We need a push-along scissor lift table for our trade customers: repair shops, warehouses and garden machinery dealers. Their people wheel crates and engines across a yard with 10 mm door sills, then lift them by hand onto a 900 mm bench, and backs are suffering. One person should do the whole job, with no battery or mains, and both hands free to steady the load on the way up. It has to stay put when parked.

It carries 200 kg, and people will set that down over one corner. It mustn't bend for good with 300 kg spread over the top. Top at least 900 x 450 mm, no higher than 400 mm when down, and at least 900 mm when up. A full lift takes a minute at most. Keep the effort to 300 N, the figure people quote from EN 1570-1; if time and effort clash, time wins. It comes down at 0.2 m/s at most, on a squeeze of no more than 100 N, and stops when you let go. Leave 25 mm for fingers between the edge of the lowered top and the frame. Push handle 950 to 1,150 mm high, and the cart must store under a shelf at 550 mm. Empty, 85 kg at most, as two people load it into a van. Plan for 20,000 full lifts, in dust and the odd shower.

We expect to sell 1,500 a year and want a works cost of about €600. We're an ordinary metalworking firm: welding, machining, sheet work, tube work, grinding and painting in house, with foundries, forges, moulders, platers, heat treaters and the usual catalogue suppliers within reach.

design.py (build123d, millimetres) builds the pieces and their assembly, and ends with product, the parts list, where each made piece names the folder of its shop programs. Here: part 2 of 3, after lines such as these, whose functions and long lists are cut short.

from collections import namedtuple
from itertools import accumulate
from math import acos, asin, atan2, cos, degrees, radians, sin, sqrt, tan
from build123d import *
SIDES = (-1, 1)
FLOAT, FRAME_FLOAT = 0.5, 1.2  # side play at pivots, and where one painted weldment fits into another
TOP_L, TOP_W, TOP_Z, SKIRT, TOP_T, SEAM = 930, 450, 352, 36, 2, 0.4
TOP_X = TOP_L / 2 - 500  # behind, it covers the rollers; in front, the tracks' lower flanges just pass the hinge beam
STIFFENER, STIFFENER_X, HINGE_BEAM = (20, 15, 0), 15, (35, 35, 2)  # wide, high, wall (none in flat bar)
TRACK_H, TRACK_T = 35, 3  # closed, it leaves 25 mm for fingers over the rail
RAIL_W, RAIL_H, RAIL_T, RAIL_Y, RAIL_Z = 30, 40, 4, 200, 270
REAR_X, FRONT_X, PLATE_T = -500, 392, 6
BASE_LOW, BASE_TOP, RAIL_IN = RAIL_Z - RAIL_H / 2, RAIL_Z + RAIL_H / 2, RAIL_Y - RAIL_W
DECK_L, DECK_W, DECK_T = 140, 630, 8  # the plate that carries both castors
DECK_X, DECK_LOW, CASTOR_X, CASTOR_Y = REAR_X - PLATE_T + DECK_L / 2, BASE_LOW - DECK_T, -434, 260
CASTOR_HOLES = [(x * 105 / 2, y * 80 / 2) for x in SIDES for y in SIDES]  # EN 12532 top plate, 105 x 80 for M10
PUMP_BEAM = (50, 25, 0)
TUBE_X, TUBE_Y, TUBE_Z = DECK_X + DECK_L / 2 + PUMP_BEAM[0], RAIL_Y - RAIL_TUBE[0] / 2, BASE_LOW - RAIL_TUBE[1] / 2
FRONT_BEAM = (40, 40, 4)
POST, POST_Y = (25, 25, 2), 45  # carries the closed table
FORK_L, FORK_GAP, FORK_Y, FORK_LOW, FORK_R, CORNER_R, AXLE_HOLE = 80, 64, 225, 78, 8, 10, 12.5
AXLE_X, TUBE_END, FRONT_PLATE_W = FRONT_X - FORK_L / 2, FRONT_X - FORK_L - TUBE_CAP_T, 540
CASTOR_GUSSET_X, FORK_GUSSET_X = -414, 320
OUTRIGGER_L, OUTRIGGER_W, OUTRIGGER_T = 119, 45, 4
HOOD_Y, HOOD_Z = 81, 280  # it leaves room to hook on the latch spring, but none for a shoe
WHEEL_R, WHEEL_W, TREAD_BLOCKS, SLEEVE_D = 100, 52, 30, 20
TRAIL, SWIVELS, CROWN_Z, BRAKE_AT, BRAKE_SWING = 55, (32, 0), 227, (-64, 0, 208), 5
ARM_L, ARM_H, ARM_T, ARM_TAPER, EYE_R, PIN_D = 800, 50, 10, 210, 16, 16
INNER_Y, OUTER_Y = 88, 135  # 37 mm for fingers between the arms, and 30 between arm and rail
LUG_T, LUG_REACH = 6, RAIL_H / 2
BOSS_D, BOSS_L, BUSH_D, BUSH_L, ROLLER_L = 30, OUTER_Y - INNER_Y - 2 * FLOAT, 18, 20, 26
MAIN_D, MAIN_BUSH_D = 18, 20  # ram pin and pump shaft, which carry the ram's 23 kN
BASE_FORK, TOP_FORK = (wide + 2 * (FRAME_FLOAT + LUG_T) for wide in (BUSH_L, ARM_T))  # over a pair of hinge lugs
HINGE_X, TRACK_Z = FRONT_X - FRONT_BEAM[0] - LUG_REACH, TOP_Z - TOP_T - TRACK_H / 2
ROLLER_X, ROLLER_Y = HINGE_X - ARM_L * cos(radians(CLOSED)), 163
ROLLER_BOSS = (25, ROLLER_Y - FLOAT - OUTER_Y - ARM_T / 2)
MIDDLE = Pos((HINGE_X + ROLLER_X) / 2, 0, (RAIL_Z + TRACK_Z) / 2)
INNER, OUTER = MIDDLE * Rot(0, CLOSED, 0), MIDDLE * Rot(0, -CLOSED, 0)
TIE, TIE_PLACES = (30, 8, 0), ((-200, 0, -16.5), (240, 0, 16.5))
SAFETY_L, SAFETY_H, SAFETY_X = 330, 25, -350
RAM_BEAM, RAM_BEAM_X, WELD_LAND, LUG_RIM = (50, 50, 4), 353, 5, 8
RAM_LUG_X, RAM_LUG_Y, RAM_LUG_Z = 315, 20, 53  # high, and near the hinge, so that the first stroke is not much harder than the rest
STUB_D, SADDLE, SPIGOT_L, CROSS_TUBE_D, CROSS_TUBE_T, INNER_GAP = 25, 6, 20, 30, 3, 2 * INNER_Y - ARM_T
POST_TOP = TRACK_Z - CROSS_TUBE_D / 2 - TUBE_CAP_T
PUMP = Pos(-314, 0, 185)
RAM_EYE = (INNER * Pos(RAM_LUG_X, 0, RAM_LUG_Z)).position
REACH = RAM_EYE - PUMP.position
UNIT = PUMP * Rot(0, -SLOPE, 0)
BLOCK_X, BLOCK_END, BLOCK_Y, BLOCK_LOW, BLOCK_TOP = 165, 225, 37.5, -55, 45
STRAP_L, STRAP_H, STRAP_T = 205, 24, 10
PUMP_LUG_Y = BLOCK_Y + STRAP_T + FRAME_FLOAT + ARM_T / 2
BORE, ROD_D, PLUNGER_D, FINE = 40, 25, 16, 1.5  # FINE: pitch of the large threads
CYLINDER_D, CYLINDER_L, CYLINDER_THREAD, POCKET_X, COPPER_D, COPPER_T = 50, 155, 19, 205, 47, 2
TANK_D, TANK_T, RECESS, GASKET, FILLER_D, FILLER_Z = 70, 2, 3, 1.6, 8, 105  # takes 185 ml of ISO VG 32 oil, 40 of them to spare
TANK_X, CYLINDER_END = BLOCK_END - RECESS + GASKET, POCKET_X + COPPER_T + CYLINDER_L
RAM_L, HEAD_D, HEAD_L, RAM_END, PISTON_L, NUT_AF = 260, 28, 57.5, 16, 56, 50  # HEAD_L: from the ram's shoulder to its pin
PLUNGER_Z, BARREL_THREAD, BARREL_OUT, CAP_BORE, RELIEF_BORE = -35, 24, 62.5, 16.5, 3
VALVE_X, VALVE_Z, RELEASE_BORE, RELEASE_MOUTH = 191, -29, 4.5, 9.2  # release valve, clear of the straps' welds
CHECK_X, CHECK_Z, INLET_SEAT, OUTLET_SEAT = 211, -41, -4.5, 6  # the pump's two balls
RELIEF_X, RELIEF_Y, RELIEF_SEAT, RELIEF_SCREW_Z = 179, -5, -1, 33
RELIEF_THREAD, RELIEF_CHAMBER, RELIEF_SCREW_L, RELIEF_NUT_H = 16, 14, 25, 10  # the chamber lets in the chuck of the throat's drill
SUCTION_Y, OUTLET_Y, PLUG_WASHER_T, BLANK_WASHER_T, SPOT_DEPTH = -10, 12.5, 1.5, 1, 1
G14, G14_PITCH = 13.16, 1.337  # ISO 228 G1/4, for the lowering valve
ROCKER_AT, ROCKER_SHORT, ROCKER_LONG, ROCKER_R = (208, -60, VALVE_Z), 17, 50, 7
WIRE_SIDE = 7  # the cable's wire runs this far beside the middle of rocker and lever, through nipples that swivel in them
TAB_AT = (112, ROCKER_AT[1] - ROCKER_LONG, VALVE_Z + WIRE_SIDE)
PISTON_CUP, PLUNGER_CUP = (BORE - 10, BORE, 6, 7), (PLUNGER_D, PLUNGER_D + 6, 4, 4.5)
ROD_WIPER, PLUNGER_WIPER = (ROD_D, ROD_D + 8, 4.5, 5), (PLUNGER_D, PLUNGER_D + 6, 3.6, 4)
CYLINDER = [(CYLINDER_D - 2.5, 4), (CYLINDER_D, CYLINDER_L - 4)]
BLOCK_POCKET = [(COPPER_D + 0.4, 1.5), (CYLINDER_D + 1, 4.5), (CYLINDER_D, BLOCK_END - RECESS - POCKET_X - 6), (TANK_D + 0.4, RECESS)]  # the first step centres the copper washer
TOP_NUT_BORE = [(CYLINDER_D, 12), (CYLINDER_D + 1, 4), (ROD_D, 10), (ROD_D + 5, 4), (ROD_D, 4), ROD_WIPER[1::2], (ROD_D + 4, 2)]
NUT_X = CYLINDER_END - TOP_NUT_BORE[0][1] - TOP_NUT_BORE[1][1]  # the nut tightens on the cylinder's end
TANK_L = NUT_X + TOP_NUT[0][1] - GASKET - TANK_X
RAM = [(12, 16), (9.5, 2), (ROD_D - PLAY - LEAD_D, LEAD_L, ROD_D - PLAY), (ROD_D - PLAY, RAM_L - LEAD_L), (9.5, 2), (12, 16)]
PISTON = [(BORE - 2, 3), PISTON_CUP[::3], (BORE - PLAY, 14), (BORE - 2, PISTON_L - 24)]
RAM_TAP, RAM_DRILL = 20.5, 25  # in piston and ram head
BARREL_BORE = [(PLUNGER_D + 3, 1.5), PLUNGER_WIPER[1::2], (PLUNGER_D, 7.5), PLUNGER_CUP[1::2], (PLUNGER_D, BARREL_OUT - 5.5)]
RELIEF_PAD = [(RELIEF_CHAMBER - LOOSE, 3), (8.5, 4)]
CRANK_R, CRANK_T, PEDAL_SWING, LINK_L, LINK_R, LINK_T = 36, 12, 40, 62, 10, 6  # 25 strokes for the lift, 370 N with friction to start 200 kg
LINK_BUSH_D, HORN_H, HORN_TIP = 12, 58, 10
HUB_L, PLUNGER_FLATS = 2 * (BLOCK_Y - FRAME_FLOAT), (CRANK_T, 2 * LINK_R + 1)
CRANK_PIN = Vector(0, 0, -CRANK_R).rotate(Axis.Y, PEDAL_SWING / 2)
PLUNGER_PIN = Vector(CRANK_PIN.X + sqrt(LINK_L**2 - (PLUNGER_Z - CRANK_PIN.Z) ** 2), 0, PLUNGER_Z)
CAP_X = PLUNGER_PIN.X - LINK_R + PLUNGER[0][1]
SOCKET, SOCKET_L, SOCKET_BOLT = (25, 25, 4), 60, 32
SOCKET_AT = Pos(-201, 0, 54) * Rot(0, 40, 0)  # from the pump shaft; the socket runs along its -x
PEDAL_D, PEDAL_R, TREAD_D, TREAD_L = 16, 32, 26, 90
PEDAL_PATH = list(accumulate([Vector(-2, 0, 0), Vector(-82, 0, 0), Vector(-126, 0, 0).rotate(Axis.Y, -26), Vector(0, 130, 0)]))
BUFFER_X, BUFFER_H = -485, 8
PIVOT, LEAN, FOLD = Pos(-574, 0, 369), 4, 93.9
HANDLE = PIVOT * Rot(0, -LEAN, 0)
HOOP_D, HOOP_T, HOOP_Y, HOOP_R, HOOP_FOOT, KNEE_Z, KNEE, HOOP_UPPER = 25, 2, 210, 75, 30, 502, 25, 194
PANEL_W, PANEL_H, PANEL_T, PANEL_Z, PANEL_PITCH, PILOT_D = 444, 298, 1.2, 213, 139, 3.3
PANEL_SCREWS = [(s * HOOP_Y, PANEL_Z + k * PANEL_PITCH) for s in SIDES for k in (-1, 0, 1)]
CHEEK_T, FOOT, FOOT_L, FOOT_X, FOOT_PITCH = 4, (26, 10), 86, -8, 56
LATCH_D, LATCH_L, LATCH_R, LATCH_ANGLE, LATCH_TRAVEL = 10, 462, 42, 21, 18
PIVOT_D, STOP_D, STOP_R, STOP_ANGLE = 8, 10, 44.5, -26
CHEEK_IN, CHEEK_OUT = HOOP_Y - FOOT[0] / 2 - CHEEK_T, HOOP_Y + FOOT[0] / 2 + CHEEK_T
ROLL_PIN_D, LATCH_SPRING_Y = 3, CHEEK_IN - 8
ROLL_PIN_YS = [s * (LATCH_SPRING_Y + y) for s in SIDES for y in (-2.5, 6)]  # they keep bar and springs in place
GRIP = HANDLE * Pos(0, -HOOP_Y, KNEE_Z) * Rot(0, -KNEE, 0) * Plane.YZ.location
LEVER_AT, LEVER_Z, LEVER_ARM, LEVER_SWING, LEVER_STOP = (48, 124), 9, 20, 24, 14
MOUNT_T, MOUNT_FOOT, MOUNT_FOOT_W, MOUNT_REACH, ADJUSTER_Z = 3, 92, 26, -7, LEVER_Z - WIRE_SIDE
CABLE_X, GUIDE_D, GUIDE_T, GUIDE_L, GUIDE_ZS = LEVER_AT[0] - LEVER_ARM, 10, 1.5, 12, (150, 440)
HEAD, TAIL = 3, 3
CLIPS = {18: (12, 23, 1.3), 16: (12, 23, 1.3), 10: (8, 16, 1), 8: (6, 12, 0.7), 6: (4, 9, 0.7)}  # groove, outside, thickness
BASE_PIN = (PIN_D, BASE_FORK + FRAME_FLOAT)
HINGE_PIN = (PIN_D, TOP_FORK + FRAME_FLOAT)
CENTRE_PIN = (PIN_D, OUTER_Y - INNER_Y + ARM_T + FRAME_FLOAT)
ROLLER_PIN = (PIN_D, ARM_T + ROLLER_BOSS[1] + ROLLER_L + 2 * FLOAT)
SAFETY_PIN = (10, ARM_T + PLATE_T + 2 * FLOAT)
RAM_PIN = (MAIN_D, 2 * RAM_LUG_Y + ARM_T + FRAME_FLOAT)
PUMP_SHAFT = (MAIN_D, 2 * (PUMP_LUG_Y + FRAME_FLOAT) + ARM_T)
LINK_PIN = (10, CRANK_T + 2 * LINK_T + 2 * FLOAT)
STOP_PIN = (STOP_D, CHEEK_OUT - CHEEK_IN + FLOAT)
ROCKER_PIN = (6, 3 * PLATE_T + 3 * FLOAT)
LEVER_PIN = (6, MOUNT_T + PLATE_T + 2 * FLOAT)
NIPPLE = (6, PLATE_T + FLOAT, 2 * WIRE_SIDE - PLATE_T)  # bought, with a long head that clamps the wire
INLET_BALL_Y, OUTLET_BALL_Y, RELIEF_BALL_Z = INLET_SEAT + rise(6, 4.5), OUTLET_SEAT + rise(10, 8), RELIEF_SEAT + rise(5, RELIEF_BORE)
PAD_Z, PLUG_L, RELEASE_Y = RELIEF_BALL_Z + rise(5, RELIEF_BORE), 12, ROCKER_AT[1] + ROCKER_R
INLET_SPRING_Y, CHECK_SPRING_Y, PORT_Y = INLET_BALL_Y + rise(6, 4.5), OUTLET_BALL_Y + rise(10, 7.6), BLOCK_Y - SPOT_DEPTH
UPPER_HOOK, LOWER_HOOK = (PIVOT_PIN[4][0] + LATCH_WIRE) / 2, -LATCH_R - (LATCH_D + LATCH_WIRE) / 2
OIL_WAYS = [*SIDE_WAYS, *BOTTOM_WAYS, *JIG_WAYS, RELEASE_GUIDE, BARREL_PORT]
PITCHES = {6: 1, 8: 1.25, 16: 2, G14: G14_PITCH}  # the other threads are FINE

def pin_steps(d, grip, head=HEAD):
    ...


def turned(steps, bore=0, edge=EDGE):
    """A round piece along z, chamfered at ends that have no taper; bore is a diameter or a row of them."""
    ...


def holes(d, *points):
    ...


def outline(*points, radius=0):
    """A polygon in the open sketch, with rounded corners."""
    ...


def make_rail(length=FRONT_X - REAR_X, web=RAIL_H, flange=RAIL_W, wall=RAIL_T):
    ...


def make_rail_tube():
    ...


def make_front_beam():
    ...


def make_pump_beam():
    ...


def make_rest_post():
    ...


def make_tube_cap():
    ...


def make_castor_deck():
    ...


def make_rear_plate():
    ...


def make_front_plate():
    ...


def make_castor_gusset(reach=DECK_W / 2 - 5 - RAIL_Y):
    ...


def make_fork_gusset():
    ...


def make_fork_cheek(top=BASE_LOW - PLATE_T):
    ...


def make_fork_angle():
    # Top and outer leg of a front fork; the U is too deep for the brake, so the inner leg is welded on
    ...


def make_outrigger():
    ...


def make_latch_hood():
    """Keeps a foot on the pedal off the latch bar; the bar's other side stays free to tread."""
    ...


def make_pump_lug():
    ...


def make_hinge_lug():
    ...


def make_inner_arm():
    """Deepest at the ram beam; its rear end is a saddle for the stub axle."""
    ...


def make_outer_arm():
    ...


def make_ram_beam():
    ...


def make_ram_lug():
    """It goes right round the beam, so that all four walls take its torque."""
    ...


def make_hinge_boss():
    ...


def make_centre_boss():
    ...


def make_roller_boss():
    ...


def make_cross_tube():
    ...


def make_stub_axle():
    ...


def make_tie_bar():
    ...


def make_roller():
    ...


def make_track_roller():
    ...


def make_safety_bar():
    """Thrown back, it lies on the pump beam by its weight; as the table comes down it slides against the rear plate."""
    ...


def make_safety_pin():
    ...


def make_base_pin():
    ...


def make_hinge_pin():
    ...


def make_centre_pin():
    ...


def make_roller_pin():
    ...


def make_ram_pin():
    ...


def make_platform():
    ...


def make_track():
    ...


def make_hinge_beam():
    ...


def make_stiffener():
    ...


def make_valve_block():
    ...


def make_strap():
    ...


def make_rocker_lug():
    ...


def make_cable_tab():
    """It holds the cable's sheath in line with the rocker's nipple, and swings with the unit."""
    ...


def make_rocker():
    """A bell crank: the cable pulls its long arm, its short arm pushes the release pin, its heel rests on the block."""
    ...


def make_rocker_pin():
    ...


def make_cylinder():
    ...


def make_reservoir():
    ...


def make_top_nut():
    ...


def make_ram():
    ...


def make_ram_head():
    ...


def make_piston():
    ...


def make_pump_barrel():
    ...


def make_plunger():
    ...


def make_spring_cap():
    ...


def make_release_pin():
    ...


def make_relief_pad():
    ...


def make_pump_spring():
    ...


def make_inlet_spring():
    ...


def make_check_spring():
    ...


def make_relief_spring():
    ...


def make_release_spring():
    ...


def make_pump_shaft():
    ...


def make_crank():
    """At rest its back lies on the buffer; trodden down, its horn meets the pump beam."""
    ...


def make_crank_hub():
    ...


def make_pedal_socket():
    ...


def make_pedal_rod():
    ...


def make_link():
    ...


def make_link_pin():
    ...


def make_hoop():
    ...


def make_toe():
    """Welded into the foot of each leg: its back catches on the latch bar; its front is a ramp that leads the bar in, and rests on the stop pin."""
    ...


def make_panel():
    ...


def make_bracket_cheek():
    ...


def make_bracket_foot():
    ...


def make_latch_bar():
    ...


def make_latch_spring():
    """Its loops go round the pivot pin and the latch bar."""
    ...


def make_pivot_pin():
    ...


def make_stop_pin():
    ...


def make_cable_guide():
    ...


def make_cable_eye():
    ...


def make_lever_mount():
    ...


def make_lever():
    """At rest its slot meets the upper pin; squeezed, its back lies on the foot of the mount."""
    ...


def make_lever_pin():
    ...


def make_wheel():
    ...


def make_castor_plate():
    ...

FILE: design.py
def make_castor_fork():
    t, half = 4, FORK_GAP / 2
    with BuildPart() as fork:
        for inset, mode in ((0, Mode.ADD), (t, Mode.SUBTRACT)):
            with BuildPart(mode=mode):
                with BuildSketch() as plan:
                    Circle(45 - inset)
                    Rectangle(170, 2 * (half + t - inset), align=(Align.MAX, Align.CENTER))
                    fillet(plan.vertices().filter_by_position(Axis.X, -40, -10), 30 + inset)
                extrude(amount=CROWN_Z)
                with BuildSketch(Plane.XZ):
                    outline((-170, 0), (50, 0), (50, CROWN_Z - inset), (-42, CROWN_Z - inset), (-170, 194 - inset))
                extrude(amount=50, both=True, mode=Mode.INTERSECT)
        with BuildSketch(Plane.XZ):
            outline((-TRAIL - 15, 80), (-TRAIL + 26, 80), (50, 222), (50, 240), (-150, 240), (-150, 188), (-TRAIL - 15, 184), radius=6)
            holes(12.2, (-TRAIL, WHEEL_R))
            holes(6.2, BRAKE_AT[::2])
        extrude(amount=50, both=True, mode=Mode.INTERSECT)
        with BuildSketch(Plane.XY.offset(CROWN_Z)):
            Circle(10)
            with Locations((-122, 0)):
                RectangleRounded(36, 24, 4)  # window over the brake's toggle
        extrude(amount=-40, mode=Mode.SUBTRACT)
    return fork.part


def make_castor_brake():
    with BuildPart() as pedal:
        with BuildSketch(Plane.XZ):
            Circle(6)
            outline((0, 2), (-84, -19), (-100, -19), (-112, -14), (-113, -17), (-101, -22), (-84, -22), (-50, -13.5), (-50, -22.4), (-34, -14.4), (-34, -9.5), (0, -2))
        extrude(amount=24, both=True)
        with Locations(Plane.XZ.offset(-FORK_GAP / 2 - 6.2)):
            add(turned([(10, 2), (6, FORK_GAP + 8.4), (10, 2)]))  # rivet
    return pedal.part


def make_lowering_valve():
    with BuildPart() as valve:
        add(turned([(G14, 7), (10, 16)], 5))
        with Locations(Plane.YZ * Pos(0, POCKET_X - VALVE_X)):
            Hole(2)
    return valve.part


def make_valve_plug():
    with BuildPart() as plug:
        with Locations((0, 0, -PLUG_L)):
            add(turned([(14, PLUG_L), (19, 3)]))
        with BuildSketch(plug.faces().sort_by(Axis.Z)[-1]):
            RegularPolygon(3, 6, major_radius=False)
        extrude(amount=-7, mode=Mode.SUBTRACT)
    return plug.part


def make_cable_nipple():
    with BuildPart() as nipple:
        add(turned(pin_steps(*NIPPLE)))
        with Locations(Plane.YZ * Pos(0, NIPPLE[2] / 2)):
            Hole(1)
    return nipple.part


def make_tread():
    ribs = [(TREAD_D, 8), (TREAD_D - 2, 2)] * 8
    with BuildPart() as tread:
        add(turned([*ribs, (TREAD_D, TREAD_L - 80)], edge=2))
        Hole(PEDAL_D / 2 - 0.4, TREAD_L - 4)
    return tread.part


HEXAGONS = {6: (10, 4), 8: (13, 5.3), 10: (16, 6.4), 12: (18, 7.5), 16: (24, 10)}  # across flats, height of a bolt's head


def bolt(d, length, head="hex"):
    with BuildPart() as screw:
        with Locations((0, 0, -length)):
            add(turned([(d, length)], edge=0))
        if head == "hex":
            add(nut(d, HEXAGONS[d][1], bore=False))
        elif head == "cap":
            add(turned([(1.625 * d, d)]))
        elif head == "pan":
            add(turned([(1.9 * d, 0.83 * d)], edge=0))
            fillet(screw.edges().sort_by(Axis.Z)[-1], 0.45 * d)
        if head != "hex":
            with BuildSketch(screw.faces().sort_by(Axis.Z)[-1]):
                RegularPolygon(0.3 * d, 6, major_radius=False)
            extrude(amount=-0.35 * d, mode=Mode.SUBTRACT)
    return screw.part


def nut(d, high, collar=0, bore=True):
    across = HEXAGONS[d][0]
    with BuildPart() as piece:
        with BuildSketch():
            RegularPolygon(across / 2, 6, major_radius=False)
        extrude(amount=high)
        if collar:
            add(turned([(0.94 * across, high + collar)], edge=0))
            fillet(piece.edges().sort_by(Axis.Z)[-1], collar / 2)
        if bore:
            Hole(d / 2, 1.2 * d)
    return piece.part


def ring(bore, outside, thickness):
    return turned([(outside, thickness)], bore, 0)


def o_ring(bore, cord):
    with BuildPart() as seal:
        Torus((bore + cord) / 2, cord / 2)
    return seal.part


def u_cup(bore, outside, high, _):
    """Heel on z = 0; its lips are drawn 0.4 into the faces that they seal."""
    inner, outer, lip = bore / 2 - 0.4, outside / 2 + 0.4, (outside - bore) / 6
    with BuildPart() as seal:
        with BuildSketch(Plane.XZ):
            outline((inner + 0.5, 0), (outer - 0.5, 0), (outer - 0.5, high / 2), (outer, high), (outer - lip, high),
                    ((inner + outer) / 2, high / 2), (inner + lip, high), (inner, high), (inner + 0.5, high / 2))
        revolve(axis=Axis.Z)
    return seal.part


def wiper(bore, outside, high, _):
    """Back on z = 0; its lip is drawn 0.3 into the rod."""
    r = bore / 2
    with BuildPart() as seal:
        with BuildSketch(Plane.XZ):
            outline((r + 0.6, 0), (outside / 2, 0), (outside / 2, high), (r + 1.4, high), (r + 0.5, high + 1.5), (r - 0.3, high + 1.5))
        revolve(axis=Axis.Z)
    return seal.part


def clip(d):
    groove, outside, thickness = CLIPS[d]
    with BuildPart() as piece:
        with BuildSketch():
            Circle(outside / 2)
            holes(groove, (0, 0))
            Rectangle(outside, 0.85 * groove, align=(Align.MIN, Align.CENTER), mode=Mode.SUBTRACT)
        extrude(amount=thickness)
    return piece.part


if __name__ == "__main__":
    def across(x, y, z, way):
        """A place whose z axis points along +y or -y."""
        return Pos(x, y, z) * Rot(-90 * way, 0, 0)

    def along(x, y=0, z=0, way=1):
        """A place on the hydraulic unit whose z axis points along the ram."""
        return UNIT * Pos(x, y, z) * Rot(0, 90 * way, 0)

    def clipped(places, pin):
        d, grip, head, *_ = *pin, HEAD
        return [place * Pos(0, 0, head + grip + 0.025) * clip(d) for place in places]

    def fork(y, over):
        """The middles of four hinge lugs."""
        return [s * (y + k * (over - LUG_T) / 2) for s in SIDES for k in SIDES]

    def before(steps, k):
        """Where step k of a turned piece begins."""
        return sum(step[1] for step in steps[:k])

    CROSS = Rot(0, 0, 90)
    castors = [Pos(CASTOR_X, s * CASTOR_Y, 0) * Rot(0, 0, a) for s, a in zip(SIDES, SWIVELS)]

    hubs = [Pos(AXLE_X, s * FORK_Y, WHEEL_R) * Rot(-90 * s, 0, 0) for s in SIDES] + [c * across(-TRAIL, 0, WHEEL_R, s) for c, s in zip(castors, SIDES)]
    fork_faces = [FORK_GAP / 2 + t for t in (PLATE_T, PLATE_T, 4, 4)]
    castor_bolts = [Pos(CASTOR_X + x, s * CASTOR_Y + y, 0) for s in SIDES for x, y in CASTOR_HOLES]
    base_pins = [across(HINGE_X, s * (INNER_Y - BASE_FORK / 2 - HEAD), RAIL_Z, s) for s in SIDES]
    hinge_pins = [across(HINGE_X, s * (OUTER_Y - TOP_FORK / 2 - HEAD), TRACK_Z, s) for s in SIDES]
    hinge_bosses = [across(HINGE_X, s * (INNER_Y - BUSH_L / 2), RAIL_Z, s) for s in SIDES]
    bosses = [MIDDLE * across(0, s * (INNER_Y - ARM_T / 2), 0, s) for s in SIDES]
    centre_pins = [boss * Pos(0, 0, -HEAD) for boss in bosses]
    rollers = [across(ROLLER_X, s * ROLLER_Y, z, s) for z in (RAIL_Z, TRACK_Z) for s in SIDES]
    roller_pins = [roller * Pos(0, 0, -FLOAT - ROLLER_BOSS[1] - ARM_T - HEAD) * Rot(0, 0, 180) for roller in rollers[:2]]
    safeties = [OUTER * across(SAFETY_X, s * (OUTER_Y + ARM_T / 2 + HEAD), 0, -s) for s in SIDES]

    ram_pin = Pos(RAM_EYE) * across(0, -RAM_LUG_Y - ARM_T / 2 - HEAD, 0, 1) * CROSS
    pump_shaft = PUMP * across(0, -PUMP_LUG_Y - ARM_T / 2 - HEAD, 0, 1)
    link_pins = [UNIT * Pos(p) * across(0, -LINK_PIN[1] / 2 - HEAD, 0, 1) for p in (CRANK_PIN, PLUNGER_PIN)]
    rocker, socket = UNIT * Pos(ROCKER_AT), PUMP * SOCKET_AT
    rocker_pin = rocker * Pos(0, 0, 1.5 * PLATE_T + FLOAT + HEAD) * Rot(180, 0, -90)
    piston_x, barrel_x = REACH.length - HEAD_L - RAM_L - PISTON_L, BLOCK_X - COPPER_T - BARREL_OUT
    tread = socket * Pos(PEDAL_PATH[-1]) * across(0, 4 - TREAD_L, 0, 1)
    slot = PIVOT * Rot(0, LATCH_ANGLE, 0)
    stop_pins = [PIVOT * Rot(0, STOP_ANGLE, 0) * across(0, s * (CHEEK_OUT + HEAD), -STOP_R, -s) for s in SIDES]
    pivot_pins = [PIVOT * across(0, s * (CHEEK_OUT + HEAD), 0, -s) for s in SIDES]
    feet = [Pos(PIVOT.position.X + FOOT_X, s * HOOP_Y, BASE_TOP) for s in SIDES]
    foot_screws = [place * Pos(s * FOOT_PITCH / 2, 0, -OUTRIGGER_T) * Rot(180, 0, 0) for place in feet for s in SIDES]
    lever = GRIP * Pos(*LEVER_AT, LEVER_Z)
    lever_pins = [GRIP * Pos(*LEVER_AT) * Pos(0, y, HOOP_D / 2 + MOUNT_T + HEAD) * Rot(180, 0, 180) for y in (0, LEVER_STOP)]
    guides = [HANDLE * Pos(0, -HOOP_Y, z) * Rot(0, 0, 25) * Pos(0, (HOOP_D + GUIDE_D) / 2) for z in GUIDE_ZS]
    wire_ends = [lever * Pos(-LEVER_ARM, 0, -WIRE_SIDE) * CROSS, rocker * Pos(0, -ROCKER_LONG, WIRE_SIDE) * Rot(180, 0, 0)]
    nipples = [place * Pos(0, 0, -NIPPLE[2] / 2) for place in wire_ends]
    tab = UNIT * Pos(TAB_AT)
    eyes = [Pos(x, TAB_AT[1], z - GUIDE_D / 2) * Rot(0, 90, 0) for x, z in ((REAR_X, DECK_LOW), (TUBE_X - 45, BASE_LOW - PUMP_BEAM[1]))]
    adjusters = [GRIP * across(CABLE_X, MOUNT_FOOT, ADJUSTER_Z, -1), tab * Rot(0, -90, 0)]
    valve = lambda y, way=1: UNIT * across(VALVE_X, y, VALVE_Z, way)
    check = lambda y: UNIT * across(CHECK_X, y, CHECK_Z, 1)
    relief = lambda z: UNIT * Pos(RELIEF_X, RELIEF_Y, z)
    blanks = [UNIT * Plane(w.mouth, z_dir=-Vector(w.to)).location * Pos(0, 0, -SPOT_DEPTH if w.spot else 0) for w in OIL_WAYS if w.thread == 6]
    wheel, bush, main_bush = make_wheel(), ring(PIN_D, BUSH_D, BUSH_L), ring(MAIN_D, MAIN_BUSH_D, BUSH_L)

    assembly = Compound(children=[
        Pos(DECK_X, 0, DECK_LOW) * make_castor_deck(),  # Castor deck-1
        *[across((REAR_X + FRONT_X) / 2, s * RAIL_Y, RAIL_Z, -s) * make_rail() for s in SIDES],  # Rail
        *[Pos((TUBE_X + TUBE_END) / 2, s * TUBE_Y, TUBE_Z) * make_rail_tube() for s in SIDES],  # Rail tube
        Pos(TUBE_X - PUMP_BEAM[0] / 2, 0, BASE_LOW - PUMP_BEAM[1] / 2) * CROSS * make_pump_beam(),  # Pump beam-1
        Pos(FRONT_X - FRONT_BEAM[0] / 2, 0, RAIL_Z) * CROSS * make_front_beam(),  # Front beam-1
        Pos(REAR_X - PLATE_T, 0, BASE_LOW) * make_rear_plate(),  # Rear plate-1
        Pos(FRONT_X, 0, BASE_TOP) * make_front_plate(),  # Front plate-1
        *[Pos(AXLE_X, s * FORK_Y, 0) * Rot(0, 0, 90 - 90 * s) * make_fork_angle() for s in SIDES],  # Fork angle
        *[Pos(AXLE_X, s * (FORK_Y - FORK_GAP / 2 - PLATE_T / 2), 0) * make_fork_cheek() for s in SIDES],  # Fork cheek
        *[Pos(FORK_GUSSET_X, s * RAIL_Y, BASE_LOW) * Rot(0, 0, 90 - 90 * s) * make_fork_gusset() for s in SIDES],  # Fork gusset
        *[Pos(CASTOR_GUSSET_X, s * RAIL_Y, BASE_LOW) * Rot(0, 0, 90 - 90 * s) * make_castor_gusset() for s in SIDES],  # Castor gusset
        *[Pos(REAR_X - PLATE_T, s * HOOP_Y, BASE_TOP) * make_outrigger() for s in SIDES],  # Outrigger
        Pos(REAR_X - PLATE_T, HOOD_Y, HOOD_Z) * make_latch_hood(),  # Latch hood-1
        *[PUMP * Pos(0, s * PUMP_LUG_Y) * make_pump_lug() for s in SIDES],  # Pump lug
        *[Pos(ROLLER_X, s * POST_Y, (BASE_LOW + POST_TOP) / 2) * Rot(0, 90, 0) * make_rest_post() for s in SIDES],  # Rest post
        *[Pos(TUBE_END, s * TUBE_Y, TUBE_Z) * Rot(0, 90, 0) * make_tube_cap() for s in SIDES],  # Tube cap
        *[Pos(ROLLER_X, s * POST_Y, POST_TOP) * make_tube_cap() for s in SIDES],  # Tube cap
        *[Pos(HINGE_X, y, RAIL_Z) * make_hinge_lug() for y in fork(INNER_Y, BASE_FORK)],  # Hinge lug
        *[place * make_cable_eye() for place in eyes],  # Cable eye
        Pos(BUFFER_X, 0, DECK_LOW - BUFFER_H) * turned([(20, BUFFER_H), (6, DECK_T)]),  # Buffer-1

        *[Pos(CASTOR_X, s * CASTOR_Y, 0) * make_castor_plate() for s in SIDES],  # Castor plate
        *[place * make_castor_fork() for place in castors],  # Castor fork
        *[place * Pos(BRAKE_AT) * make_castor_brake() for place in castors],  # Castor brake
        *[place * Pos(0, 0, DECK_LOW - 5) * Rot(180, 0, 0) * bolt(10, 30) for place in castor_bolts],  # Castor bolt
        *[place * Pos(0, 0, BASE_LOW) * ring(10.5, 20, 2) for place in castor_bolts],  # Washer
        *[place * Pos(0, 0, BASE_LOW + 2) * nut(10, 8.4, 3) for place in castor_bolts],  # Nut M10
        *[place * wheel for place in hubs],  # Wheel
        *[place * Pos(0, 0, -FORK_GAP / 2) * turned([(26, 2.8), (SLEEVE_D, FORK_GAP - 5.6), (26, 2.8)], 12.2, 0) for place in hubs],  # Wheel sleeve
        *[place * Pos(0, 0, fork_faces[0]) * bolt(12, 95) for place in hubs[:2]],  # Axle bolt
        *[place * Pos(0, 0, fork_faces[2]) * bolt(12, 90) for place in hubs[2:]],  # Castor axle
        *[place * Pos(0, 0, -z) * Rot(180, 0, 0) * nut(12, 10.8, 3.6) for place, z in zip(hubs, fork_faces)],  # Axle nut

        *[INNER * Pos(0, s * INNER_Y) * make_inner_arm() for s in SIDES],  # Inner arm
        INNER * Pos(RAM_BEAM_X, 0) * CROSS * make_ram_beam(),  # Ram beam-1
        *[INNER * Pos(RAM_LUG_X, s * RAM_LUG_Y, RAM_LUG_Z) * make_ram_lug() for s in SIDES],  # Ram lug
        *[place * make_centre_boss() for place in bosses],  # Centre boss
        *[place * make_hinge_boss() for place in hinge_bosses],  # Hinge boss
        across(ROLLER_X, -INNER_GAP / 2, TRACK_Z, 1) * make_cross_tube(),  # Cross tube-1
        *[across(ROLLER_X, s * (INNER_GAP / 2 - SPIGOT_L), TRACK_Z, s) * make_stub_axle() for s in SIDES],  # Stub axle
        *[OUTER * Pos(0, s * OUTER_Y) * make_outer_arm() for s in SIDES],  # Outer arm
        *[across(ROLLER_X, s * (OUTER_Y + ARM_T / 2), RAIL_Z, s) * make_roller_boss() for s in SIDES],  # Roller boss
        *[OUTER * Pos(p) * CROSS * make_tie_bar() for p in TIE_PLACES],  # Tie bar
        *[place * make_roller() for place in rollers[:2]],  # Roller
        *[place * make_track_roller() for place in rollers[2:]],  # Track roller
        *[place * Pos(0, 0, (ROLLER_L - BUSH_L) / 2) * bush for place in rollers],  # Bush
        *[place * Pos(0, 0, z) * bush for place in bosses for z in (0, BOSS_L - BUSH_L)],  # Bush
        *[place * bush for place in hinge_bosses],  # Bush
        *[PUMP * across(0, s * HUB_L / 2, 0, -s) * main_bush for s in SIDES],  # Main bush
        Pos(RAM_EYE) * across(0, -BUSH_L / 2, 0, 1) * main_bush,  # Main bush-3
        *[place * make_base_pin() for place in base_pins],  # Base pin
        *[place * make_hinge_pin() for place in hinge_pins],  # Hinge pin
        *[place * make_centre_pin() for place in centre_pins],  # Centre pin
        *[place * make_roller_pin() for place in roller_pins],  # Roller pin
        ram_pin * make_ram_pin(),  # Ram pin-1
        pump_shaft * make_pump_shaft(),  # Pump shaft-1
        *clipped(base_pins, BASE_PIN),  # Clip 12
        *clipped(hinge_pins, HINGE_PIN),  # Clip 12
        *clipped(centre_pins, CENTRE_PIN),  # Clip 12
        *clipped(roller_pins, ROLLER_PIN),  # Clip 12
        *[place * Pos(0, 0, ROLLER_L + FLOAT / 2 + 0.025) * clip(PIN_D) for place in rollers[2:]],  # Clip 12
        *clipped([ram_pin], RAM_PIN),  # Clip 12
        *clipped([pump_shaft], PUMP_SHAFT),  # Clip 12
        *[OUTER * Pos(SAFETY_X, s * (OUTER_Y - ARM_T / 2 - FLOAT - PLATE_T / 2)) * make_safety_bar() for s in SIDES],  # Safety bar
        *[place * make_safety_pin() for place in safeties],  # Safety pin

        Pos(TOP_X, 0, TOP_Z) * make_platform(),  # Platform-1
        *[Pos(TOP_X, s * (RAIL_IN + TRACK_H), TRACK_Z) * Rot(0, 0, 90 - 90 * s) * Rot(90, 0, 0) * make_track() for s in SIDES],  # Track
        Pos(STIFFENER_X, 0, TOP_Z - TOP_T - STIFFENER[1] / 2) * CROSS * make_stiffener(),  # Stiffener-1
        Pos(HINGE_X + LUG_REACH + HINGE_BEAM[0] / 2, 0, TRACK_Z) * CROSS * make_hinge_beam(),  # Hinge beam-1
        *[Pos(HINGE_X, y, TRACK_Z) * make_hinge_lug() for y in fork(OUTER_Y, TOP_FORK)],  # Hinge lug

        UNIT * make_valve_block(),  # Valve block-1
        *[UNIT * Pos(0, s * (BLOCK_Y + STRAP_T / 2)) * make_strap() for s in SIDES],  # Strap
        *[rocker * Pos(0, 0, s * (PLATE_T + FLOAT)) * make_rocker_lug() for s in SIDES],  # Rocker lug
        tab * make_cable_tab(),  # Cable tab-1
        along(POCKET_X) * ring(BORE + 0.3, COPPER_D, COPPER_T),  # Cylinder washer-1
        along(POCKET_X + COPPER_T) * make_cylinder(),  # Cylinder-1
        *[along(x - 1) * ring(TANK_D - 2 * TANK_T, TANK_D, 2) for x in (TANK_X - GASKET / 2, TANK_X + TANK_L + GASKET / 2)],  # Reservoir seal
        along(TANK_X) * make_reservoir(),  # Reservoir-1
        UNIT * Pos(TANK_X + FILLER_Z, 0, TANK_D / 2 - 5.4) * turned([(FILLER_D + 1.4, 3), (FILLER_D + 0.4, 2.4), (14, 3)], 1.5),  # Filler plug-1
        along(NUT_X) * make_top_nut(),  # Top nut-1
        along(NUT_X + before(TOP_NUT_BORE, 3) + TOP_NUT_BORE[3][1] / 2) * o_ring(ROD_D - 0.5, 3),  # Rod seal-1
        along(NUT_X + before(TOP_NUT_BORE, 5)) * wiper(*ROD_WIPER),  # Rod wiper-1
        along(piston_x + PISTON_L - before(RAM, 2)) * make_ram(),  # Ram-1
        along(REACH.length + RAM_END, way=-1) * make_ram_head(),  # Ram head-1
        along(piston_x) * make_piston(),  # Piston-1
        along(piston_x + before(PISTON, 2), way=-1) * u_cup(*PISTON_CUP),  # Piston seal-1
        along(POCKET_X, OUTLET_Y, 0, -1) * make_lowering_valve(),  # Lowering valve-1
        along(BLOCK_X - COPPER_T, 0, PLUNGER_Z) * ring(BARREL_THREAD + 0.3, 30, COPPER_T),  # Barrel washer-1
        along(barrel_x, 0, PLUNGER_Z) * make_pump_barrel(),  # Pump barrel-1

        along(PLUNGER_PIN.X - LINK_R, 0, PLUNGER_Z) * make_plunger(),  # Plunger-1
        along(barrel_x + before(BARREL_BORE, 3), 0, PLUNGER_Z) * u_cup(*PLUNGER_CUP),  # Plunger seal-1

        along(barrel_x + before(BARREL_BORE, 2), 0, PLUNGER_Z, -1) * wiper(*PLUNGER_WIPER),  # Plunger wiper-1
        along(CAP_X, 0, PLUNGER_Z) * make_spring_cap(),  # Spring cap-1
        along(BLOCK_X, 0, PLUNGER_Z, -1) * make_pump_spring(),  # Pump spring-1
        check(INLET_BALL_Y) * Sphere(3),  # Inlet ball-1
        check(INLET_SPRING_Y) * make_inlet_spring(),  # Inlet spring-1
        check(OUTLET_BALL_Y) * Sphere(5),  # Outlet ball-1
        valve(OUTLET_BALL_Y) * Sphere(5),  # Release ball-1
        *[bore(CHECK_SPRING_Y) * make_check_spring() for bore in (check, valve)],  # Check spring
        *[bore(PORT_Y) * ring(14.2, 18, PLUG_WASHER_T) for bore in (check, valve)],  # Plug washer
        *[bore(PORT_Y + PLUG_WASHER_T) * make_valve_plug() for bore in (check, valve)],  # Valve plug
        relief(RELIEF_BALL_Z) * Sphere(2.5),  # Relief ball-1
        relief(PAD_Z) * make_relief_pad(),  # Relief pad-1
        relief(PAD_Z + RELIEF_PAD[0][1]) * make_relief_spring(),  # Relief spring-1
        relief(RELIEF_SCREW_Z + RELIEF_SCREW_L) * bolt(RELIEF_THREAD, RELIEF_SCREW_L, None),  # Relief screw-1
        relief(BLOCK_TOP) * nut(RELIEF_THREAD, RELIEF_NUT_H),  # Relief nut-1
        *[place * ring(6.2, 10, BLANK_WASHER_T) for place in blanks],  # Blanking washer
        *[place * Pos(0, 0, BLANK_WASHER_T) * bolt(6, 8) for place in blanks],  # Blanking screw
        valve(RELEASE_Y) * make_release_pin(),  # Release pin-1
        valve(RELEASE_Y + 29.1) * o_ring(5.1, 1.6),  # Release seal-1
        valve(-BLOCK_Y, -1) * make_release_spring(),  # Release spring-1
        rocker * make_rocker(),  # Rocker-1
        rocker_pin * make_rocker_pin(),  # Rocker pin-1
        *clipped([rocker_pin], ROCKER_PIN),  # Clip 4

        PUMP * make_crank(),  # Crank-1
        PUMP * across(0, -HUB_L / 2, 0, 1) * make_crank_hub(),  # Crank hub-1
        UNIT * Pos(CRANK_PIN) * across(0, -CRANK_T / 2, 0, 1) * ring(LINK_PIN[0], LINK_BUSH_D, CRANK_T),  # Link bush-1
        *[UNIT * Plane(CRANK_PIN, PLUNGER_PIN - CRANK_PIN, (PLUNGER_PIN - CRANK_PIN).cross(Vector(0, 1, 0))).location * Pos(0, s * (CRANK_T + LINK_T + FLOAT) / 2) * make_link() for s in SIDES],  # Link
        *[place * make_link_pin() for place in link_pins],  # Link pin
        *clipped(link_pins, LINK_PIN),  # Clip 8
        socket * make_pedal_socket(),  # Pedal socket-1
        socket * make_pedal_rod(),  # Pedal rod-1
        socket * across(-SOCKET_BOLT, -SOCKET[0] / 2, 0, -1) * bolt(8, 40),  # Pedal bolt-1
        socket * across(-SOCKET_BOLT, SOCKET[0] / 2, 0, 1) * nut(8, 6.8, 2.4),  # Nut M8-1
        tread * make_tread(),  # Pedal tread-1

        *[place * make_bracket_foot() for place in feet],  # Bracket foot
        *[PIVOT * Pos(0, s * y) * make_bracket_cheek() for s in SIDES for y in (CHEEK_IN + CHEEK_T / 2, CHEEK_OUT - CHEEK_T / 2)],  # Bracket cheek
        *[place * ring(8.4, 13, 1.2) for place in foot_screws],  # Lock washer
        *[place * Pos(0, 0, 1.2) * bolt(8, 14, "cap") for place in foot_screws],  # Bracket screw
        *[place * make_stop_pin() for place in stop_pins],  # Stop pin
        *clipped(stop_pins, STOP_PIN),  # Clip 8
        *clipped(safeties, SAFETY_PIN),  # Clip 8
        *[place * make_pivot_pin() for place in pivot_pins],  # Pivot pin
        *clipped(pivot_pins, (PIVOT_D, STOP_PIN[1])),  # Clip 6
        slot * across(0, 0, -LATCH_R, 1) * make_latch_bar(),  # Latch bar-1
        *[slot * Pos(-10, y, -LATCH_R) * Rot(0, 90, 0) * ring(1.8, ROLL_PIN_D, 20) for y in ROLL_PIN_YS],  # Roll pin
        *[slot * Pos(0, s * LATCH_SPRING_Y, LOWER_HOOK) * make_latch_spring() for s in SIDES],  # Latch spring
        HANDLE * make_hoop(),  # Hoop-1
        *[HANDLE * Pos(0, s * HOOP_Y) * make_toe() for s in SIDES],  # Toe
        HANDLE * Pos(HOOP_D / 2, 0) * make_panel(),  # Panel-1
        *[HANDLE * Pos(HOOP_D / 2 + PANEL_T, y, z) * Rot(0, 90, 0) * bolt(4.2, 9.5, "pan") for y, z in PANEL_SCREWS],  # Panel screw
        *[place * make_cable_guide() for place in guides],  # Cable guide
        GRIP * make_lever_mount(),  # Lever mount-1
        lever * make_lever(),  # Lever-1
        *[place * make_lever_pin() for place in lever_pins],  # Lever pin
        *clipped(lever_pins, LEVER_PIN),  # Clip 4
        *[place * Pos(0, 0, -10) * turned([(6, 16), (10, 14)], 2.5) for place in adjusters],  # Cable adjuster
        *[place * nut(6, 3) for place in adjusters],  # Adjuster nut
        *[place * make_cable_nipple() for place in nipples],  # Cable nipple
        *clipped(nipples, NIPPLE),  # Clip 4
    ])

    def n(name, *numbers):
        return [f"{name}-{k}" for k in numbers or (1, 2)]

    def at(place):
        return list(place.position)

    def way(place, x=0, y=0, z=0):
        """A direction of that place, in the product's frame."""
        return list((place * Pos(x, y, z)).position - place.position)

    def made(material, finish, *names):
        return {name: {"folder": name.lower().replace(" ", "_"), "material": material, "finish": finish} for name in names}

    def thread(male, d, start, end, pitch=FINE):
        start, end = ([0, 0, p] if isinstance(p, (int, float)) else p for p in (start, end))
        return {"male": male, "d": d, "pitch": pitch, "from": start, "to": end}

    def joint(name, kind, on, moves, place, axis, span=None, **more):
        return {"name": name, "type": kind, "on": on, "moves": moves, "at": at(place), "axis": axis, **({"range": span} if span else {}), **more}

    def put(copies, source=None, travel=120):
        copies = [copies] if isinstance(copies, str) else copies
        if source and isinstance(source[0], list):
            return {"put": copies, "path": source}
        return {"put": copies, "from": source, "travel": travel} if source else {"put": copies}

    def pair(copies, travel=60, outside=1):
        """A right and a left copy, each from its own side (or, with -1, from the middle)."""
        return [put(copy, [0, s * outside, 0], travel) for copy, s in zip(copies, SIDES)]

    def mirrored(copies, *path):
        """A right copy on that path, and a left one on its mirror image."""
        return [put(copy, [[x, -s * y, z] for x, y, z in path]) for copy, s in zip(copies, SIDES)]

    def group(name, *steps):
        return {"group": name, "steps": list(steps)}

    S235, S355, YELLOW, BLACK, ZINC = "mild steel S235", "structural steel S355", "#e9ae16 paint", "black paint", "zinc steel"
    UP, DOWN, FRONT, REAR, LEFT, RIGHT = [0, 0, 1], [0, 0, -1], [1, 0, 0], [-1, 0, 0], [0, 1, 0], [0, -1, 0]
    OUT, BACK, OVER, UNDER = way(UNIT, 1), way(UNIT, -1), way(UNIT, z=1), way(UNIT, z=-1)
    CASTOR, WHEEL = "swivel castor fork with total-stop brake, for a 200 mm wheel", "wheel 200 x 52, block tread, ball bearings, 200 kg"
    copper = lambda size: {"bought": f"DIN 7603 copper sealing washer {size}", "material": "copper", "finish": "copper"}
    rubber = lambda name: {"bought": name, "material": "rubber NBR", "finish": "black rubber"}
    polyurethane = lambda kind, sizes: {"bought": "polyurethane {} {:g} x {:g} x {:g}".format(kind, *sizes), "material": "TPU", "finish": "blue plastic"}
    lined = lambda size: {"bought": f"ISO 3547 wrapped bush {size}, lined with PTFE in sintered bronze", "material": "phosphor bronze", "finish": "bronze"}
    steel = lambda name, **more: {"bought": name, "material": "steel", "finish": ZINC, **more}
    pieces = {
        **made(S235, YELLOW, "Platform", "Stiffener", "Hinge beam", "Panel", "Castor deck", "Rear plate", "Front plate", "Fork angle", "Fork cheek", "Fork gusset", "Castor gusset", "Cable eye", "Rest post", "Tube cap", "Tie bar", "Safety bar", "Latch hood"),
        **made(S355, YELLOW, "Rail", "Track", "Rail tube", "Pump beam", "Front beam", "Outrigger", "Pump lug", "Hinge lug", "Inner arm", "Outer arm", "Ram beam", "Ram lug", "Centre boss", "Hinge boss", "Roller boss", "Cross tube", "Stub axle", "Crank", "Crank hub", "Pedal socket"),
        **made(S355, BLACK, "Valve block", "Strap", "Top nut", "Ram head"),
        **made(S235, BLACK, "Rocker lug", "Cable tab", "Reservoir"),
        **made(S235, ZINC, "Bracket cheek", "Bracket foot", "Lever"),
        **made("wear steel 450 HB", ZINC, "Rocker"),
        **made(S355, ZINC, "Link"),
        **made(S355, "chrome", "Hoop", "Toe", "Lever mount"),
        **made(S235, "chrome", "Cable guide"),
        **made(S355, "steel", "Cylinder"),
        **made("alloy steel 42CrMo4", ZINC, "Base pin", "Hinge pin", "Centre pin", "Roller pin", "Safety pin", "Ram pin", "Pump shaft", "Link pin", "Stop pin", "Pivot pin", "Rocker pin", "Lever pin", "Latch bar"),
        **made("case-hardening steel 16MnCr5", "blackened steel", "Release pin"),
        **made("steel C45", ZINC, "Roller", "Track roller", "Pump barrel"),
        **made("steel C45", "chrome", "Ram", "Plunger", "Pedal rod"),
        **made("free-cutting steel 11SMnPb30", ZINC, "Spring cap", "Relief pad"),
        **made("cast iron", "cast iron", "Piston"),
        **made("spring steel", "steel", "Pump spring", "Inlet spring", "Check spring", "Relief spring", "Release spring", "Latch spring"),
        **{name: {"bought": size} for name, size in {
            "Castor bolt": "ISO4017 M10x30", "Washer": "ISO7089 M10", "Nut M10": "ISO7040 M10", "Axle bolt": "ISO4017 M12x95", "Castor axle": "ISO4017 M12x90", "Axle nut": "ISO7040 M12",
            "Pedal bolt": "ISO4017 M8x40", "Nut M8": "ISO7040 M8", "Bracket screw": "ISO4762 M8x14",
            "Panel screw": "TAPPING 4.2x9.5", "Adjuster nut": "ISO4035 M6",
            "Relief screw": "ISO4026 M16x25", "Blanking screw": "ISO4017 M6x8", "Inlet ball": "BALL 6", "Outlet ball": "BALL 10", "Release ball": "BALL 10", "Relief ball": "BALL 5",
            "Clip 12": "DIN6799 12", "Clip 8": "DIN6799 8", "Clip 6": "DIN6799 6", "Clip 4": "DIN6799 4"}.items()},
        "Piston seal": polyurethane("U-cup", PISTON_CUP), "Plunger seal": polyurethane("U-cup", PLUNGER_CUP),
        "Rod wiper": polyurethane("wiper ring", ROD_WIPER), "Plunger wiper": polyurethane("wiper ring", PLUNGER_WIPER),
        "Rod seal": rubber("ORING 24.5x3"), "Release seal": rubber("ORING 5.1x1.6"),  # both see only the reservoir's pressure
        "Reservoir seal": rubber("NBR square-section ring 66 x 2"), "Filler plug": rubber("NBR filler plug with breather, for an 8 mm hole"),
        "Pedal tread": rubber("ribbed rubber grip 16 x 90"), "Buffer": rubber("rubber buffer 20 x 8 with M6 stud"),
        "Cylinder washer": copper("40 x 47"), "Barrel washer": copper("24 x 30"), "Plug washer": copper("14 x 18"), "Blanking washer": copper("6 x 10"),
        "Castor plate": steel(CASTOR, grams=700), "Castor fork": steel(CASTOR, grams=1000), "Castor brake": steel(CASTOR, grams=200),
        "Wheel": {"bought": WHEEL, "material": "rubber", "finish": "black rubber", "grams": 1300}, "Wheel sleeve": steel(WHEEL),
        "Bush": lined("16 x 18 x 20"), "Main bush": lined("18 x 20 x 20"), "Link bush": lined("10 x 12 x 12"),
        "Valve plug": steel("DIN 908 screw plug M14 x 1.5 with 6 mm hexagon socket"), "Relief nut": steel("sealing lock nut M16 with polyamide ring"),
        "Lowering valve": steel("screw-in pressure-compensated flow valve G1/4, 1 l/min, free in reverse"),
        "Roll pin": steel("ISO 8752 spring pin 3 x 20"), "Lock washer": steel("ribbed lock washer 8.4 x 13 x 1.2"),
        "Cable adjuster": steel("Bowden cable adjuster M6"), "Cable nipple": steel("solderless swivel nipple for the Bowden wire, 6 mm shank with clip groove"),
    }
    for name, threads in {
        "Valve block": [thread(False, CYLINDER_D, [BLOCK_END - RECESS, 0, 0], [BLOCK_END - RECESS - BLOCK_POCKET[2][1], 0, 0]),
                        *[thread(False, w.thread, list(w.mouth), list(Vector(w.mouth) + Vector(w.to) * w.tapped), PITCHES.get(w.thread, FINE)) for w in OIL_WAYS if w.thread]],
        "Cylinder": [thread(True, CYLINDER_D, CYLINDER[0][1], CYLINDER_THREAD), thread(True, CYLINDER_D, CYLINDER_L - CYLINDER_THREAD, CYLINDER_L)],
        "Top nut": [thread(False, CYLINDER_D, 0, TOP_NUT_BORE[0][1])],
        "Ram": [thread(True, RAM[0][0], before(RAM, k), before(RAM, k + 1)) for k in (0, 5)],  # set with thread locker
        **{name: [thread(False, RAM[0][0], top, top - RAM_TAP)] for name, top in (("Piston", PISTON_L), ("Ram head", RAM_END + HEAD_L))},
        "Pump barrel": [thread(True, BARREL_THREAD, BARREL_OUT + 2, BARREL_OUT + 12)],
        "Valve plug": [thread(True, 14, 0, -PLUG_L)], "Lowering valve": [thread(True, G14, 0, 7, G14_PITCH)], "Relief nut": [thread(False, RELIEF_THREAD, 0, RELIEF_NUT_H, PITCHES[RELIEF_THREAD])],
        "Cable adjuster": [thread(True, 6, 16, 0, 1)], "Buffer": [thread(True, 6, BUFFER_H, BUFFER_H + DECK_T, 1)],
    }.items():
        pieces[name]["threads"] = threads

    welds = {  # MIG fillets; TIG on the hoop
        "Castor deck-1": ["Pump beam-1", "Rear plate-1", *n("Rail"), *n("Castor gusset"), *n("Rest post"), *n("Pump lug"), "Cable eye-1"],
        "Pump beam-1": [*n("Rail"), *n("Rail tube"), *n("Pump lug"), "Cable eye-2"],
        "Rear plate-1": [*n("Rail"), *n("Outrigger"), "Latch hood-1"],
        "Front plate-1": ["Front beam-1", *n("Rail"), *n("Fork angle")],
        "Front beam-1": [*n("Rail"), *n("Hinge lug", 1, 2, 3, 4)],
        **{f"Rail-{k}": [f"{name}-{k}" for name in ("Rail tube", "Fork angle", "Fork gusset", "Castor gusset")] for k in (1, 2)},
        **{tube: [f"Tube cap-{k}"] for k, tube in enumerate(n("Rail tube") + n("Rest post"), 1)},
        **{f"Fork angle-{k}": [f"Fork cheek-{k}", f"Fork gusset-{k}"] for k in (1, 2)},
        **{f"Inner arm-{k}": ["Ram beam-1", "Cross tube-1", f"Stub axle-{k}", f"Hinge boss-{k}", f"Centre boss-{k}"] for k in (1, 2)},
        **{f"Outer arm-{k}": [*n("Tie bar"), f"Roller boss-{k}"] for k in (1, 2)},
        **{f"Track-{k}": ["Stiffener-1", "Hinge beam-1"] for k in (1, 2)},
        **{f"Bracket foot-{k}": n("Bracket cheek", 2 * k - 1, 2 * k) for k in (1, 2)},
        "Ram beam-1": n("Ram lug"), "Cross tube-1": n("Stub axle"),
        "Platform-1": [*n("Track"), "Stiffener-1", "Hinge beam-1"], "Hinge beam-1": n("Hinge lug", 5, 6, 7, 8),
        "Valve block-1": [*n("Strap"), *n("Rocker lug")], "Strap-1": ["Cable tab-1"],
        "Crank-1": ["Crank hub-1", "Pedal socket-1"],
        "Hoop-1": [*n("Toe"), *n("Cable guide"), "Lever mount-1"],
    }
    bush_seats = [*n("Roller"), *n("Track roller"), *n("Centre boss", 1, 1, 2, 2), *n("Hinge boss")]
    sheath = [["handle", at(adjusters[0] * Pos(0, 0, 20)), way(adjusters[0], z=1)], *[["handle", at(g), way(HANDLE, z=-1)] for g in guides[::-1]],
              ["frame", [-578, -165, 375], [0.2, 0.3, -1]], ["frame", [-555, -128, 285], [0.3, 0.3, -1]], *[["frame", at(eye), FRONT] for eye in eyes],
              ["pump", at(tab * Pos(-65, 0, 5)), FRONT], ["pump", at(adjusters[1] * Pos(0, 0, 20)), OUT]]

    product = {
        "name": "Scissor lift table cart, 200 kg",
        "yearly": 1500,
        "pieces": pieces,

        "bodies": {
            "frame": ["Castor deck-1"],
            "inner arms": [*n("Inner arm"), "Ram beam-1", *n("Ram lug"), *n("Centre boss"), *n("Hinge boss"), "Cross tube-1", *n("Stub axle"), *n("Bush", *range(5, 11)), "Ram pin-1", *n("Clip 12", 9, 10, 11)],
            "outer arms": [*n("Outer arm"), *n("Tie bar"), *n("Roller boss"), *n("Centre pin"), *n("Roller pin"), *n("Clip 12", 5, 6, 7, 8), *n("Safety pin"), *n("Clip 8", 5, 6)],
            "platform": ["Platform-1", *n("Track"), "Stiffener-1", "Hinge beam-1", *n("Hinge lug", 5, 6, 7, 8), *n("Hinge pin"), *n("Clip 12", 3, 4)],
            **{f"roller {k}": [roller, f"Bush-{k}"] for k, roller in enumerate(bush_seats[:4], 1)},
            **{f"safety bar {k}": [f"Safety bar-{k}"] for k in (1, 2)},
            "pump": [*n("Strap"), *n("Rocker lug"), *n("Reservoir seal"), *n("Check spring"), *n("Plug washer"), *n("Valve plug"),
                     *n("Blanking washer", 1, 2, 3), *n("Blanking screw", 1, 2, 3), "Cable adjuster-2", "Adjuster nut-2", *[f"{name}-1" for name in (
                "Valve block", "Cable tab", "Cylinder washer", "Cylinder", "Reservoir", "Filler plug", "Top nut", "Rod seal", "Rod wiper", "Lowering valve", "Barrel washer", "Pump barrel",
                "Plunger seal", "Plunger wiper", "Pump spring", "Inlet spring", "Relief spring", "Relief screw", "Relief nut", "Release spring", "Rocker pin", "Clip 4")]],
            "ram": ["Ram-1", "Ram head-1", "Main bush-3", "Piston-1", "Piston seal-1"],
            "pedal": ["Crank-1", "Crank hub-1", *n("Main bush"), "Link bush-1", "Pedal socket-1", "Pedal rod-1", "Pedal bolt-1", "Nut M8-1", "Pedal tread-1"],
            "links": [*n("Link"), *n("Link pin"), *n("Clip 8")],
            "plunger": ["Plunger-1", "Spring cap-1"],
            "rocker": ["Rocker-1", "Cable nipple-2", "Clip 4-5"], "release pin": ["Release pin-1", "Release seal-1"], "release ball": ["Release ball-1"],
            "inlet ball": ["Inlet ball-1"], "outlet ball": ["Outlet ball-1"], "relief ball": ["Relief ball-1", "Relief pad-1"],
            "latch bar": ["Latch bar-1", *n("Roll pin", 1, 2, 3, 4)],
            "handle": ["Hoop-1", *n("Toe"), "Panel-1", *n("Panel screw", *range(1, 7)), *n("Cable guide"), "Lever mount-1", *n("Lever pin"), *n("Clip 4", 2, 3), "Cable adjuster-1", "Adjuster nut-1"],
            "lever": ["Lever-1", "Cable nipple-1", "Clip 4-4"],
            **{f"castor {k}": [f"Castor fork-{k}", f"Castor axle-{k}", f"Wheel sleeve-{k + 2}", f"Axle nut-{k + 2}"] for k in (1, 2)},
            **{f"brake pedal {k}": [f"Castor brake-{k}"] for k in (1, 2)},
            **{f"wheel {k}": [f"Wheel-{k}"] for k in (1, 2, 3, 4)},
        },
        "joins": [
            *[[other, one, "weld"] for one, others in welds.items() for other in others],
            *[[f"Bush-{k}", seat, "press"] for k, seat in enumerate(bush_seats, 1)],
            *[[bush, "Crank hub-1", "press"] for bush in n("Main bush")], ["Main bush-3", "Ram head-1", "press"], ["Link bush-1", "Crank-1", "press"],
            *[[pin, "Latch bar-1", "press"] for pin in n("Roll pin", 1, 2, 3, 4)],
            ["Pedal tread-1", "Pedal rod-1", "press"], ["Filler plug-1", "Reservoir-1", "press"],  # the plug's lip also catches behind the wall
        ],
